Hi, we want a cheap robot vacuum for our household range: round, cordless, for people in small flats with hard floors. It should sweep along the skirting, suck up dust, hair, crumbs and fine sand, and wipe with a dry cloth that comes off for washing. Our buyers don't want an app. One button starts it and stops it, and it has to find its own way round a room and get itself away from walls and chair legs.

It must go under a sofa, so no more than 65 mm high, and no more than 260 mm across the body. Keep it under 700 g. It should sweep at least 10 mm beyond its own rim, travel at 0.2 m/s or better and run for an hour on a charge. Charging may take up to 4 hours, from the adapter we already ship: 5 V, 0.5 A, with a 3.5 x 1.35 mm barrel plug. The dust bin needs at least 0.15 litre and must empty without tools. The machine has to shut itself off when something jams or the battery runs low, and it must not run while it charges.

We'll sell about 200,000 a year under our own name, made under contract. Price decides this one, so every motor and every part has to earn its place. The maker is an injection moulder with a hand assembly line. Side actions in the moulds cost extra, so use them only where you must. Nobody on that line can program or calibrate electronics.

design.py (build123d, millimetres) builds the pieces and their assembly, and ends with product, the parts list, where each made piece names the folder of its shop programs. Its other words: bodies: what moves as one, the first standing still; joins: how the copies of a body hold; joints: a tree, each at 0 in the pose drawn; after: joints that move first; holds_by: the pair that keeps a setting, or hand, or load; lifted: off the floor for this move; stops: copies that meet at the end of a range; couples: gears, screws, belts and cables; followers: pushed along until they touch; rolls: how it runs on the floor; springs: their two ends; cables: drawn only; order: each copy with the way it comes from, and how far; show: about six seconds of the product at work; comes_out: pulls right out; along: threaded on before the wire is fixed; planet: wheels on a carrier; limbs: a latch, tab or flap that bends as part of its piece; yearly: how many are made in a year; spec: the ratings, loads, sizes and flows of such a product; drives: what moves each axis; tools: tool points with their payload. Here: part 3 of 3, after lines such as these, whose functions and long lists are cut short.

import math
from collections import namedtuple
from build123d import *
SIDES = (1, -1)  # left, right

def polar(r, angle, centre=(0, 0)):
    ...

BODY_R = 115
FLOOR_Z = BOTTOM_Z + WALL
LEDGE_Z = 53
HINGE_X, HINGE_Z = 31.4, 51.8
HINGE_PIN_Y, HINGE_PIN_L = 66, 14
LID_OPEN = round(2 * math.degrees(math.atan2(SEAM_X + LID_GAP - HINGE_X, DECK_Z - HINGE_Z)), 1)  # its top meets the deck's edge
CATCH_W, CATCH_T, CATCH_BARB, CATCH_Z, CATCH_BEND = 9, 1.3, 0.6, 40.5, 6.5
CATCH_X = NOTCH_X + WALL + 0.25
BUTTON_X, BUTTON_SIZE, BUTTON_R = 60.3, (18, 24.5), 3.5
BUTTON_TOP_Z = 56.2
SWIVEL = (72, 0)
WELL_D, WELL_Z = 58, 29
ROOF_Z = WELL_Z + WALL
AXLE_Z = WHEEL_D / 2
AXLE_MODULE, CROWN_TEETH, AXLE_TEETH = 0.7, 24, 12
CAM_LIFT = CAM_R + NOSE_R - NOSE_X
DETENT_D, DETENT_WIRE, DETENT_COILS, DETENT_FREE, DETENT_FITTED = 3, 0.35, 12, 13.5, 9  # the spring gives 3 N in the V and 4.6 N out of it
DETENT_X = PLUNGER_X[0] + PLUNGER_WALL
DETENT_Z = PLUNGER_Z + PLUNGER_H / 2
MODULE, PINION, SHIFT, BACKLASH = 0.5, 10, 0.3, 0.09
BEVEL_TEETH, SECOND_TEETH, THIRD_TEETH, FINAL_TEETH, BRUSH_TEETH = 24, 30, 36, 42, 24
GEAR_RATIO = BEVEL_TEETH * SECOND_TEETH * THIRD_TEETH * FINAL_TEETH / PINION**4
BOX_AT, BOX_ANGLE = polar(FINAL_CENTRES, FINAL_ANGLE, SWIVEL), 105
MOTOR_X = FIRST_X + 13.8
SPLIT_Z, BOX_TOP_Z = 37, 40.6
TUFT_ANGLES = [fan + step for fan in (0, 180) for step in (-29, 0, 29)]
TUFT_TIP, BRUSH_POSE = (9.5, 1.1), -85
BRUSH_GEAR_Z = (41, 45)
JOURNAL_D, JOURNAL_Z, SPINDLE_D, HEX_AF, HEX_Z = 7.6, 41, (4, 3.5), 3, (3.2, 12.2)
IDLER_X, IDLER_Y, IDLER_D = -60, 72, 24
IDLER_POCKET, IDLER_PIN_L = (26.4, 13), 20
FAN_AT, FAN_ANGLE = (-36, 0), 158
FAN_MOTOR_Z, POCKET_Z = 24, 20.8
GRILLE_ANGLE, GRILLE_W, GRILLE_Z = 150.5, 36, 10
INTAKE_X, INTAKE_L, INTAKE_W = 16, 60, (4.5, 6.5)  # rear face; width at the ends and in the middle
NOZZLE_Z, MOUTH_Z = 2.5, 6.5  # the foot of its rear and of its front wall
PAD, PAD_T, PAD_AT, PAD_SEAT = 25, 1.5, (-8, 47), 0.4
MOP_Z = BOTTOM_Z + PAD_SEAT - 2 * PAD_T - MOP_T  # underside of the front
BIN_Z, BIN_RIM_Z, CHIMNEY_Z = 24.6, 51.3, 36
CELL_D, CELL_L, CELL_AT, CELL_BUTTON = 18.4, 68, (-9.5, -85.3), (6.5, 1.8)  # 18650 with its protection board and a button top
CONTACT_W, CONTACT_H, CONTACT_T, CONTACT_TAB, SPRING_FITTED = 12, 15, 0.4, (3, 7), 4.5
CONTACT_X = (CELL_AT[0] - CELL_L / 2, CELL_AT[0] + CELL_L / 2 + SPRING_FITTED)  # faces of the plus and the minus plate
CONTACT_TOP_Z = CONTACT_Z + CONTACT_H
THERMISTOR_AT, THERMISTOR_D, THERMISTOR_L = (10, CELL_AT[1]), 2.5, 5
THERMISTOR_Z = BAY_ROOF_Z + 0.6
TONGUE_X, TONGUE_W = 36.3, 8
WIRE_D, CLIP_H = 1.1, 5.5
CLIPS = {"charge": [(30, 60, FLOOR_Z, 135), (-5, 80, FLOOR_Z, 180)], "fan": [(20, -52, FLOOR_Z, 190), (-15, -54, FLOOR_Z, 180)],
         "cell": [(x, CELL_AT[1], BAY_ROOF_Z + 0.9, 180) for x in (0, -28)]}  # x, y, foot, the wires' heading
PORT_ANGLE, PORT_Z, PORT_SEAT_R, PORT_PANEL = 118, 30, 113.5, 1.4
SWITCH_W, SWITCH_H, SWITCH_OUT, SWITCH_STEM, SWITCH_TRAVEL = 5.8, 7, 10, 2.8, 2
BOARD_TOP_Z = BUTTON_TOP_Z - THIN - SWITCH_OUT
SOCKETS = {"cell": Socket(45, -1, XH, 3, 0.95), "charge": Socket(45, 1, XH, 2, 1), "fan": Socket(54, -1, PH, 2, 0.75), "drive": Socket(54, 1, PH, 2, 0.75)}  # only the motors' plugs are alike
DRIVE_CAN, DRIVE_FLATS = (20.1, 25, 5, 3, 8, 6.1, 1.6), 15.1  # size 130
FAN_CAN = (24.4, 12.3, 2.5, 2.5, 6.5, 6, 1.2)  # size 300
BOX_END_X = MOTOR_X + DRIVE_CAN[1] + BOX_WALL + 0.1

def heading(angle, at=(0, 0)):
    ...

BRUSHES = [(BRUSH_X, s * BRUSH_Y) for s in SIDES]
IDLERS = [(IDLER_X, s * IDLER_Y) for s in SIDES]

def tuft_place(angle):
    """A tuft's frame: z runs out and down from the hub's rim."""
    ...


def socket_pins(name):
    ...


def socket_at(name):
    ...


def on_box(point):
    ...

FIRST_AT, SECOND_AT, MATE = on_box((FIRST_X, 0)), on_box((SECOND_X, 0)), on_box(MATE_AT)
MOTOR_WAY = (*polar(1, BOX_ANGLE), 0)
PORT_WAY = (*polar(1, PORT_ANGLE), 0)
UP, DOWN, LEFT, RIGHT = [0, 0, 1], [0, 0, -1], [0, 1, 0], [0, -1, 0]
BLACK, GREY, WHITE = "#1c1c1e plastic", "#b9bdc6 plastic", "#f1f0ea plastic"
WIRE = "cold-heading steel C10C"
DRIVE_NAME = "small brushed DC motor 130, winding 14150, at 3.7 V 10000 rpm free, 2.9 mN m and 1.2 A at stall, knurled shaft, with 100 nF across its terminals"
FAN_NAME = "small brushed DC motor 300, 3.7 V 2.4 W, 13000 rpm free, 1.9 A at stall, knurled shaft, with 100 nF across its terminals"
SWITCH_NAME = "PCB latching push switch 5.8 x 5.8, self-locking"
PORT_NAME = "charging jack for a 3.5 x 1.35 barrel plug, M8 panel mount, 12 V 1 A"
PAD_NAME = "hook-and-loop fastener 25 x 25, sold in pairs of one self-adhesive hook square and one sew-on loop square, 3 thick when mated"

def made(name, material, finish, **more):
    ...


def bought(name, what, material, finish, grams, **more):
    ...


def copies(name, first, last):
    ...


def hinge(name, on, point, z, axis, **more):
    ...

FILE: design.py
def put(names, way=None, travel=60, **more):
    return {"put": [names] if isinstance(names, str) else names, **({"from": list(way), "travel": travel} if way else {}), **more}


def wire(colour, *points):
    """A 26 AWG wire on the chassis, through points along its way."""
    ways = [(Vector(points[min(k + 1, len(points) - 1)]) - Vector(points[max(k - 1, 0)])).normalized() for k in range(len(points))]
    return {"d": WIRE_D, "finish": f"{colour} plastic", "through": [["frame", list(p), list(w)] for p, w in zip(points, ways)]}


def from_plug(name, pin):
    """The start of a wire: out of its plug and down past the board's edge."""
    (x, y), side, series = socket_at(name), SOCKETS[name].side, SOCKETS[name].series
    x, y, z = x + side * socket_pins(name)[-1 - pin], y + side * series.plug_end, BOARD_TOP_Z + series.high / 2
    return [(x, y, z), (x, y + side * 1.5, z), (x, y + side * 5.6, z - 2.6), (x, y + side * 7, z - 8)]


def through_clips(name, level):
    """A wire's points through the forks on its way; level 0 lies lowest."""
    return [(*polar(step, turn, (x, y)), z + 1.8 + level * (WIRE_D + 0.1)) for x, y, z, turn in CLIPS[name] for step in (-3, 0, 3)]


def drive_wire(colour, pin, side):
    x, y = on_box((BOX_END_X + 1, side * 0.33 * DRIVE_CAN[0]))
    start = from_plug("drive", pin)
    return wire(colour, *start, (start[-1][0] + 0.5, 39.5, 28), ((start[-1][0] + x) / 2, 50, 21), (x - 1, y - 4, 23), (x, y, 30), (x, y, SPLIT_Z - 0.8))


def fan_wire(colour, pin, side):
    x, z, start = FAN_AT[0] + side * WIRE_D * 0.51, FLOOR_Z + 0.7, from_plug("fan", pin)
    return wire(colour, *start, (start[-1][0] - 2, -41, 24), (38 + side, -47, 13 + pin), *through_clips("fan", pin), (x + 5, -51.5, z + 0.4), (x, -44, z),
                (x, -40, z), (x, -30, z), (x, -16, z), (x, -11, z), (FAN_AT[0] + side * 4.5, -4.8, z), (FAN_AT[0] + side * 0.33 * FAN_CAN[0], -0.9, z + 0.2))


def charge_wire(colour, pin, drop):
    tag = [(*polar(PORT_SEAT_R - back, PORT_ANGLE), PORT_Z - drop) for back in (16.8, 19)]
    start = from_plug("charge", pin)
    return wire(colour, *start, (start[-1][0] - 1, 42, 29), (38, 51, 14 - pin), *through_clips("charge", 1 - pin), (-24, 78, 20 - drop), (-37, 76, PORT_Z - 1 - drop), *tag[::-1])


def cell_wires():
    """Red to the plus contact, black to the minus contact and on from there to the thermistor, yellow to the thermistor's other leg."""
    y, tab, bead = CELL_AT[1], CONTACT_TOP_Z + CONTACT_TAB[1] - 0.5, THERMISTOR_Z + THERMISTOR_L
    (plus, minus), x = CONTACT_X, THERMISTOR_AT[0]
    ends = {
        "red": [(30, y + 8, tab + 2), (12, y + 5, tab + 1), *through_clips("cell", 0), (plus + 4, y, tab), (plus, y, tab)],
        "black": [(minus + 7, y + 5, tab + 1), (minus + 3, y + 0.5, tab), (minus + CONTACT_T, y, tab)],
        "yellow": [(29, y + 5, bead + 5), (x + 3, y + 1.5, bead + 5), (x, y + 0.6, bead + 2), (x, y + 0.6, bead)],
    }
    starts = [from_plug("cell", pin) for pin in range(len(ends))]
    leads = [wire(colour, *start, (start[-1][0] - 1, -46, 33), (start[-1][0] - 4, -68, 33), *end) for start, (colour, end) in zip(starts, ends.items())]
    return [*leads, wire("black", (minus, y, tab), (minus - 3, y - 0.6, tab + 1.5), (x + 3.5, y - 0.6, bead + 4.5), (x, y - 0.6, bead + 2), (x, y - 0.6, bead))]


def brush_group(k):
    tufts = copies("Bristle tuft", len(TUFT_ANGLES) * k + 1, len(TUFT_ANGLES) * (k + 1))
    return f"Brush hub-{k + 1}", tufts


def brush_steps(k):
    hub, tufts = brush_group(k)
    ways = [(heading(-SIDES[k] * BRUSH_POSE) * tuft_place(a)).z_axis.direction for a in TUFT_ANGLES]
    return {"group": f"brush {k + 1}", "steps": [put(hub), *[put(name, way, 8) for name, way in zip(tufts, ways)]]}


PRESSED = [("Motor pinion-1", "Drive motor shaft-1"), ("Impeller-1", "Fan motor shaft-1"), ("Third gear-1", "Brush shaft-1"), ("Brush gear-1", "Brush shaft-1"),
           ("Final gear-1", "Upright shaft-1"), ("Crown gear-1", "Upright shaft-1"), ("Axle pinion-1", "Axle-1"),
           ("Gear stud-1", "Gearbox cover-1"), ("Button-1", "Switch stem-1"), ("Cell plug-1", "Cell socket-1"), ("Charge lead plug-1", "Charge lead socket-1"),
           *[pair for k in (1, 2) for pair in ((f"Driven hub-{k}", "Axle-1"), (f"Drive tyre-{k}", f"Driven hub-{k}"))],
           *[(f"Idler tyre-{k}", f"Idler hub-{k}") for k in (1, 2)],
           *[(f"{a}-{k}", b) for k in (1, 2) for a, b in (("Gear pin", "Gearbox base-1"), ("Hinge pin", "Lid-1"))],
           *[(f"Lead plug-{k}", f"Lead socket-{k}") for k in (1, 2)],
           *[(name, brush_group(k)[0]) for k in (0, 1) for name in brush_group(k)[1]]]
CATCH_AT = CATCH_X + CATCH_T / 2

product = {
    "name": "Round sweeping robot",
    "yearly": 200000,
    "pieces": {
        **made("Chassis", "ABS", BLACK), **made("Top shell", "ABS", BLACK), **made("Bumper", "ABS", BLACK), **made("Lid", "ABS", BLACK), **made("Button", "ABS", BLACK),
        **made("Battery hatch", "ABS", BLACK), **made("Exhaust grille", "ABS", BLACK),
        **made("Nozzle", "ABS", GREY), **made("Scraper", "TPE", WHITE), **made("Clamp strip", "ABS", BLACK), **made("Impeller", "PP", WHITE), **made("Fan cover", "ABS", BLACK),
        **made("Dust bin", "ABS", BLACK), **made("Bin cover", "ABS", BLACK), **made("Filter frame", "ABS", BLACK),
        # the filter is a polyester nonwoven, and the mop a microfibre one
        **made("Filter cloth", "felt", "white felt"), **made("Mop cloth", "felt", "white felt"),
        **made("Intake gasket", "foam", "black foam"), **made("Fan gasket", "foam", "black foam"),  # soft self-adhesive polyurethane; together they push on the bin with 2.5 N
        **made("Gearbox base", "ABS", BLACK), **made("Gearbox cover", "ABS", BLACK), **made("Carrier", "acetal (POM)", BLACK), **made("Carrier cap", "ABS", BLACK),
        **made("Detent plunger", "PA6", WHITE), **made("Detent spring", "spring steel", "steel"),
        **made("Motor pinion", "acetal (POM)", WHITE), **made("First gear", "PA6", WHITE), **made("Second gear", "acetal (POM)", WHITE),
        **made("Third gear", "PA6", WHITE), **made("Final gear", "acetal (POM)", WHITE),
        **made("Brush gear", "acetal (POM)", WHITE), **made("Mate gear", "PA6", WHITE), **made("Crown gear", "acetal (POM)", WHITE), **made("Axle pinion", "PA6", WHITE),
        **made("Upright shaft", WIRE, "nickel"), **made("Brush shaft", WIRE, "nickel"), **made("Gear stud", WIRE, "nickel"), **made("Axle", WIRE, "nickel"),
        **made("Gear pin", WIRE, "nickel"), **made("Hinge pin", WIRE, "nickel"),
        **made("Driven hub", "ABS", BLACK), **made("Idler hub", "ABS", BLACK),
        **made("Drive tyre", "TPE", "black rubber"), **made("Idler tyre", "TPE", "black rubber"),
        **made("Brush pulley", "acetal (POM)", BLACK), **made("Brush hub", "PP", BLACK), **made("Board", "FR4", "#c9b46a plastic"),
        **bought("Drive motor", DRIVE_NAME, "steel", "zinc steel", 16.6), **bought("Drive motor shaft", DRIVE_NAME, "steel", "steel", 0.27),
        **bought("Fan motor", FAN_NAME, "steel", "zinc steel", 21.6), **bought("Fan motor shaft", FAN_NAME, "steel", "steel", 0.24),
        **bought("Switch", SWITCH_NAME, "pa66", "grey plastic", 0.4), **bought("Switch stem", SWITCH_NAME, "pom", "white plastic", 0.07),
        **bought("Charging socket", PORT_NAME, "pa6, glass-filled", "black plastic", 1, threads=[{"male": True, "d": 8, "pitch": 0.75, "from": [0, 0, -12], "to": [0, 0, 0]}]),
        **bought("Charging socket nut", PORT_NAME, "brass, nickel-plated", "nickel", 0.6, threads=[{"male": False, "d": 8, "pitch": 0.75, "from": [0, 0, -PORT_PANEL - 2], "to": [0, 0, -PORT_PANEL - 0.1]}]),
        **bought("Cell", "lithium-ion cell 18650, 3.7 V 1200 mAh, button top, with protection board", "steel", "#1668c8 plastic", 38),
        **bought("Plus contact", "slide-in battery contact plate 12 x 15 with solder tab and locking lance", "spring steel, nickel-plated", "nickel", 0.6),
        **bought("Minus contact", "slide-in battery contact 12 x 15 with solder tab, locking lance and conical spring, 9 free, 6 N at 4.5", "spring steel, nickel-plated", "nickel", 0.8, flexible=True),
        **bought("Thermistor", "NTC thermistor 10 k, B 3435, epoxy bead", "epoxy", "black plastic", 0.05),
        **bought("Lead socket", "JST PH socket S2B-PH-K, 2 ways, 2 A", "pa66", WHITE, 0.15), **bought("Lead plug", "JST PH plug PHR-2, 2 ways, 2 A", "pa66", WHITE, 0.1),
        **bought("Charge lead socket", "JST XH socket S2B-XH-A, 2 ways, 3 A", "pa66", WHITE, 0.3), **bought("Charge lead plug", "JST XH plug XHP-2, 2 ways, 3 A", "pa66", WHITE, 0.2),
        **bought("Cell socket", "JST XH socket S3B-XH-A, 3 ways, 3 A", "pa66", WHITE, 0.4), **bought("Cell plug", "JST XH plug XHP-3, 3 ways, 3 A", "pa66", WHITE, 0.3),
        **bought("Belt", "round rubber drive belt 1.5 mm, endless, 172 long, 0.6 N a strand as fitted", "rubber NBR", "black rubber", 0.37, flexible=True),
        **bought("Bristle tuft", "straight tuft of nylon bristles, 0.25 mm filament, folded over a steel anchor", "nylon", "#3a3a3c plastic", 0.13, flexible=True),
        # the hook half stays on the chassis, and the loop half peels off it with the mop
        **bought("Hook pad", PAD_NAME, "nylon", WHITE, 0.3), **bought("Loop pad", PAD_NAME, "nylon", WHITE, 0.25),

        "Screw": {"bought": "TAPPING 2.3x7"}, "Shell screw": {"bought": "TAPPING 2.6x8"},
        "Idler pin": {"bought": f"ISO2338 2x{IDLER_PIN_L}"},
    },
    "bodies": {
        "frame": ["Chassis-1"],
        "swivel": ["Carrier-1", "Carrier cap-1", "Detent spring-1", *copies("Screw", 7, 8)],
        "plunger": ["Detent plunger-1"],
        "drive axle": ["Axle-1", "Axle pinion-1", *copies("Driven hub", 1, 2), *copies("Drive tyre", 1, 2)],
        "upright shaft": ["Upright shaft-1", "Final gear-1", "Crown gear-1"],
        "brush shaft": ["Brush shaft-1", "Third gear-1", "Brush gear-1"],
        "mate gear": ["Mate gear-1"],
        "second gear": ["Second gear-1"],
        "first gear": ["First gear-1"],
        "drive rotor": ["Drive motor shaft-1", "Motor pinion-1"],
        "left brush": ["Brush pulley-1", "Brush hub-1", *brush_group(0)[1]],
        "right brush": ["Brush pulley-2", "Brush hub-2", *brush_group(1)[1]],
        "impeller": ["Fan motor shaft-1", "Impeller-1"],
        "left idler": ["Idler hub-1", "Idler tyre-1"],
        "right idler": ["Idler hub-2", "Idler tyre-2"],
        "lid": ["Lid-1", *copies("Hinge pin", 1, 2)],
        "button": ["Button-1", "Switch stem-1"],
        "bin": ["Dust bin-1", "Filter cloth-1", "Filter frame-1", "Bin cover-1", "Intake gasket-1"],
        "mop": ["Mop cloth-1", *copies("Loop pad", 1, 2)],
    },
    "joins": [
        # tyres are stretched on, tufts are driven in with their anchors, and plugs hold by their friction latches
        *[[a, b, "press"] for a, b in PRESSED],
        *[[name, "Chassis-1", "snap"] for name in ("Fan motor-1", "Plus contact-1", "Minus contact-1", *copies("Idler pin", 1, 2))],
        *[[f"Brush hub-{k}", f"Brush pulley-{k}", "snap"] for k in (1, 2)],
        ["Thermistor-1", "Chassis-1", "glue"], ["Intake gasket-1", "Dust bin-1", "glue"], ["Fan gasket-1", "Fan cover-1", "glue"],
        *[[name, "Board-1", "solder"] for name in ("Switch-1", "Cell socket-1", "Charge lead socket-1", *copies("Lead socket", 1, 2))],
        *[[name, "Chassis-1", "glue"] for name in copies("Hook pad", 1, 2)],
        *[[name, "Mop cloth-1", "sew"] for name in copies("Loop pad", 1, 2)],
        ["Filter cloth-1", "Filter frame-1", "glue"],  # bonded by heat
        ["Bin cover-1", "Dust bin-1", "snap"],
    ],
    # The carrier is a differential on the upright shaft: each N of thrust turns it with 28 mN m, and free travel takes 0.3 N. Both wheels are fast on the axle,
    # so the pair runs straight on the floor and the body trails in behind it, until the greased plunger drops into the cam's V with 8 mN m.
    # The V lets go at 18 mN m, or at 31 when it has run dry; against a wall the tyres give 40 at a friction of 0.5, and the carrier walks round until the way is free.
    # The swivel is counted from the shaft, not from the chassis
    "joints": [
        hinge("upright shaft", "frame", SWIVEL, ROOF_Z, UP),
        hinge("swivel", "upright shaft", SWIVEL, WELL_Z, UP),
        hinge("drive axle", "swivel", SWIVEL, AXLE_Z, LEFT),
        {"name": "plunger", "type": "slide", "on": "swivel", "moves": "plunger", "at": [SWIVEL[0] + DETENT_X, 0, DETENT_Z], "axis": [1, 0, 0], "range": [0, CAM_LIFT]},
        hinge("brush shaft", "frame", BOX_AT, SPLIT_Z, UP),
        hinge("mate gear", "frame", MATE, BRUSH_GEAR_Z[1], UP),
        hinge("second gear", "frame", SECOND_AT, SPLIT_Z, UP),
        hinge("first gear", "frame", FIRST_AT, SPLIT_Z, UP),
        hinge("drive rotor", "frame", on_box((MOTOR_X, 0)), SPLIT_Z, MOTOR_WAY),
        hinge("left brush", "frame", BRUSHES[0], JOURNAL_Z + 2, UP),
        hinge("right brush", "frame", BRUSHES[1], JOURNAL_Z + 2, UP),
        hinge("impeller", "frame", FAN_AT, FAN_MOTOR_Z, UP),
        hinge("left idler", "frame", IDLERS[0], IDLER_D / 2, LEFT),
        hinge("right idler", "frame", IDLERS[1], IDLER_D / 2, LEFT),
        hinge("lid", "frame", (HINGE_X, 0), HINGE_Z, LEFT, range=[0, LID_OPEN], after={"catch": CATCH_BEND}, holds_by=["Lid-1", "Top shell-1"]),
        {"name": "button", "type": "slide", "on": "frame", "moves": "button", "at": [BUTTON_X, 0, BUTTON_TOP_Z], "axis": DOWN, "range": [0, SWITCH_TRAVEL], "holds_by": ["Switch-1", "Switch stem-1"]},
        {"name": "bin", "type": "slide", "on": "frame", "moves": "bin", "at": [*FAN_AT, BIN_Z], "axis": UP, "range": [0, 60], "after": {"catch": CATCH_BEND, "lid": LID_OPEN}, "comes_out": True, "holds_by": "hand"},
        {"name": "mop", "type": "slide", "on": "frame", "moves": "mop", "at": [PAD_AT[0], 0, MOP_Z], "axis": DOWN, "range": [0, 20], "comes_out": True, "lifted": True, "holds_by": ["Hook pad-1", "Loop pad-1"]},
    ],
    "limbs": [{"name": "catch", "of": "Lid-1", "box": [[CATCH_AT - 2, -CATCH_W, CATCH_Z - 3], [CATCH_AT + 2, CATCH_W, LEDGE_Z - 0.1]], "at": [CATCH_AT, 0, LEDGE_Z - 0.1], "axis": RIGHT, "range": [0, CATCH_BEND]}],
    "stops": [
        {"joint": "lid", "at": 0, "between": ["Lid-1", "Top shell-1"]},
        {"joint": "lid", "at": LID_OPEN, "between": ["Lid-1", "Top shell-1"]},
        {"joint": "button", "at": 0, "between": ["Switch stem-1", "Switch-1"]},
        {"joint": "button", "at": SWITCH_TRAVEL, "between": ["Switch stem-1", "Switch-1"]},
        {"joint": "bin", "at": 0, "between": ["Dust bin-1", "Top shell-1"]},
    ],
    "followers": [{"joint": "plunger", "between": ["Detent plunger-1", "Chassis-1"], "toward": -1}],
    "springs": [{"copy": "Detent spring-1", "from": ["swivel", [SWIVEL[0] + DETENT_X + DETENT_FITTED, 0, DETENT_Z]], "to": ["plunger", [SWIVEL[0] + DETENT_X, 0, DETENT_Z]]}],
    "couples": [
        {"follows": "swivel", "drive": "drive axle", "ratio": -AXLE_TEETH / CROWN_TEETH, "between": ["Crown gear-1", "Axle pinion-1"], "planet": True},
        {"follows": "brush shaft", "drive": "upright shaft", "ratio": -FINAL_TEETH / PINION, "between": ["Third gear-1", "Final gear-1"]},
        {"follows": "second gear", "drive": "brush shaft", "ratio": -THIRD_TEETH / PINION, "between": ["Second gear-1", "Third gear-1"]},
        {"follows": "first gear", "drive": "second gear", "ratio": -SECOND_TEETH / PINION, "between": ["First gear-1", "Second gear-1"]},
        {"follows": "drive rotor", "drive": "first gear", "ratio": BEVEL_TEETH / PINION, "between": ["Motor pinion-1", "First gear-1"]},
        {"follows": "mate gear", "drive": "brush shaft", "ratio": -1, "between": ["Mate gear-1", "Brush gear-1"]},
        {"follows": "left brush", "drive": "brush shaft", "between": ["Brush pulley-1", "Brush gear-1"], "belt": "Belt-1"},
        {"follows": "right brush", "drive": "mate gear", "between": ["Brush pulley-2", "Mate gear-1"], "belt": "Belt-2"},
    ],
    "rolls": {"along": [1, 0, 0], "wheels": [["drive axle", "Drive tyre-1"], ["drive axle", "Drive tyre-2"], ["left idler", "Idler tyre-1"], ["right idler", "Idler tyre-2"]], "driven_by": "drive axle"},
    # The drive motor is rated 1 mN m at 6500 rpm and 0.48 A, and gives 2.9 at stall; the gearing passes 65%. Counted at the upright shaft, free travel
    # takes 9 mN m (0.24 m/s), a moment's swivelling 35 to 57, and both brushes together 9; each belt slips at 10 mN m on its brush, which asks 2.3.
    # The fan motor gives 1.4 mN m at 9000 rpm, for about 2.4 litres of air a second, which rise through the nozzle at 7 m/s.
    "drives": [
        {"joint": "upright shaft", "by": ["Drive motor-1", "Drive motor shaft-1"], "rated": 0.07, "peak": 0.2, "speed": round(6500 * 6 / GEAR_RATIO)},
        {"joint": "impeller", "by": ["Fan motor-1", "Fan motor shaft-1"], "rated": 0.0014, "peak": 0.0045, "speed": 9000 * 6},
    ],
    "tools": [{"on": "Nozzle-1", "at": [INTAKE_X + INTAKE_W[1] / 2, 0, NOZZLE_Z], "payload_kg": 0.05}],
    # Rail VBAT: the protected cell, 3.7 V, 0.88 A running and 2.3 A at the start, by its contacts, the cell lead (BT1) and a resettable fuse of 1.1 A.
    # Rail VBUS: the charging socket, 5 V 0.4 A, by the charge lead (J2), a resettable fuse and a clamp diode to the charger U1, which fills the cell in three and a half hours.
    # Thermistor, in the roof of the cell bay: the TEMP input of U1, by the cell lead's third wire.
    # Drive motor, 0.23 A, 1.2 A at stall: VBAT and transistor Q1, by the drive lead (J3).
    # Fan motor, 0.65 A, 1.9 A at stall: VBAT and transistor Q1, by the fan lead (J4).
    # The button's switch SW1 sits on the board and feeds the gate of Q1: let out, it cuts both motors. There are no brakes, encoders or cliff sensors.
    # Comparator U2 cuts both motors too, until the button is let out: when the charger is plugged in, when either motor has stalled for a second, or at 3.1 V.
    "cables": [
        drive_wire("red", 0, 1), drive_wire("black", 1, -1), fan_wire("red", 0, -1), fan_wire("black", 1, 1),
        charge_wire("red", 0, 0), charge_wire("black", 1, 2.6), *cell_wires(),
    ],
    "order": [
        put("Chassis-1"),
        {"group": "drive motor", "steps": [put(["Drive motor-1", "Drive motor shaft-1"]), put("Motor pinion-1", [-v for v in MOTOR_WAY], 12)]},
        {"group": "brush shaft", "steps": [put("Brush shaft-1"), put("Third gear-1", UP, 25)]},
        {"group": "upright shaft", "steps": [put("Upright shaft-1"), put("Final gear-1", UP, 15)]},
        {"group": "gearbox", "steps": [
            put("Gearbox base-1"), put(copies("Gear pin", 1, 2), UP, 25), put("First gear-1", UP, 25), put("@brush shaft", UP, 30), put("Second gear-1", UP, 30), put("@upright shaft", UP, 45),
            put("@drive motor", UP, 30), put("Gearbox cover-1", UP, 30), put(copies("Screw", 1, 3), UP, 25), put("Brush gear-1", UP, 20), put("Mate gear-1", UP, 20), put("Gear stud-1", UP, 30)]},
        put("@gearbox", UP), put(copies("Screw", 4, 6), UP, 30),
        {"group": "carrier", "steps": [put("Carrier-1"), put("Detent plunger-1", UP, 10), put("Detent spring-1", UP, 10)]},
        put("@carrier", DOWN, 40), put("Crown gear-1", DOWN, 40),
        *[{"group": f"wheel {k}", "steps": [put(f"Driven hub-{k}"), put(f"Drive tyre-{k}", way, 15)]} for k, way in ((1, LEFT), (2, RIGHT))],
        {"group": "axle", "steps": [put("Axle-1"), put("Axle pinion-1", RIGHT, 30), put("@wheel 1", LEFT, 15), put("@wheel 2", RIGHT, 15)]},
        put("@axle", DOWN, 40), put("Carrier cap-1", DOWN, 25), put(copies("Screw", 7, 8), DOWN, 25),
        *[{"group": f"idler {k}", "steps": [put(f"Idler hub-{k}"), put(f"Idler tyre-{k}", LEFT, 15), put(f"Idler pin-{k}", LEFT, 25)]} for k in (1, 2)],
        put("@idler 1", DOWN, 35), put("@idler 2", DOWN, 35),
        put("Nozzle-1", UP), put("Scraper-1", UP), put("Clamp strip-1", UP), put(copies("Screw", 9, 11), UP),
        put(["Fan motor-1", "Fan motor shaft-1"], UP), put("Impeller-1", UP), put("Exhaust grille-1", UP), put("Fan cover-1", UP), put(copies("Screw", 12, 15), UP), put("Fan gasket-1", UP),
        put("Charging socket-1", PORT_WAY, 25), put("Charging socket nut-1", path=[[-17 * v for v in PORT_WAY], [0, 0, 40]]),
        {"group": "board", "steps": [put("Board-1"), put(["Switch-1", "Switch stem-1"], UP, 15), put(["Cell socket-1", "Charge lead socket-1", *copies("Lead socket", 1, 2)], UP, 15)]},
        put("@board", UP, 25), put(copies("Screw", 16, 17), UP, 25),
        put(["Lead plug-1", "Charge lead plug-1"], path=[[0, 7, 0], [0, 0, 20]]), put(["Lead plug-2", "Cell plug-1"], path=[[0, -7, 0], [0, 0, 20]]), put("Button-1", UP, 15),
        put(["Plus contact-1", "Minus contact-1"], UP, 30), put("Thermistor-1", UP, 15),  # these three come soldered to the cell lead
        put(copies("Brush pulley", 1, 2), UP), put("Belt-1", in_place="wound"), put("Belt-2", in_place="wound"),  # stretched over their pulleys
        {"group": "filter", "steps": [put("Filter frame-1"), put("Filter cloth-1", DOWN, 10)]},
        {"group": "bin", "steps": [put("Dust bin-1"), put("Intake gasket-1", DOWN, 10), put("@filter", UP, 20), put("Bin cover-1", UP, 20)]},
        {"group": "top", "steps": [
            put("Top shell-1"), put("@bin", UP), put("Lid-1", UP, 20),
            *[put(f"Hinge pin-{k + 1}", path=[[0, -s * (HINGE_PIN_L + 0.7), 0], [0, 0, -35]]) for k, s in enumerate(SIDES)],
            put("Bumper-1", UP), put(copies("Screw", 18, 21), DOWN)]},
        put("@top", UP), put(copies("Shell screw", 1, 6), DOWN),
        put("Cell-1", DOWN, 35), put("Battery hatch-1", turn={"at": [TONGUE_X, 0, FLOOR_Z], "axis": RIGHT, "angle": 8}, path=[[-2.6, 0, -0.4], [0, 0, -25]]), put("Screw-22", DOWN, 25),
        brush_steps(0), brush_steps(1), put("@brush 1", DOWN, 25), put("@brush 2", DOWN, 25),
        {"group": "mop", "steps": [put("Mop cloth-1"), put(["Loop pad-1", "Hook pad-1"], UP, 10), put(["Loop pad-2", "Hook pad-2"], UP, 10)]},
        put("@mop", DOWN, 20),
    ],
    "show": [
        {"move": {"button": SWITCH_TRAVEL}, "seconds": 0.4},
        {"move": {"drive axle": 720, "upright shaft": 360, "impeller": 5400}, "seconds": 1.8, "steady": True},
        {"move": {"upright shaft": 720, "impeller": 9000}, "seconds": 1.2, "steady": True},
        {"move": {"drive axle": 1080, "upright shaft": 900, "impeller": 11880}, "seconds": 1, "steady": True},
        {"move": {"button": 0, "catch": CATCH_BEND}, "seconds": 0.3},
        {"move": {"lid": LID_OPEN}, "seconds": 0.9},
        {"move": {"bin": 55}, "seconds": 0.8},
    ],
    "spec": {
        "size": [230, 230, 60], "grams": 580, "volts": 3.7, "watts": 3.3, "run_hours": 1,
        "flows": [{"of": "air", "in": [INTAKE_X + 4, 0, NOZZLE_Z + 1], "out": [*polar(BODY_R - 4, GRILLE_ANGLE), 15], "bore": 6}],
    },
}
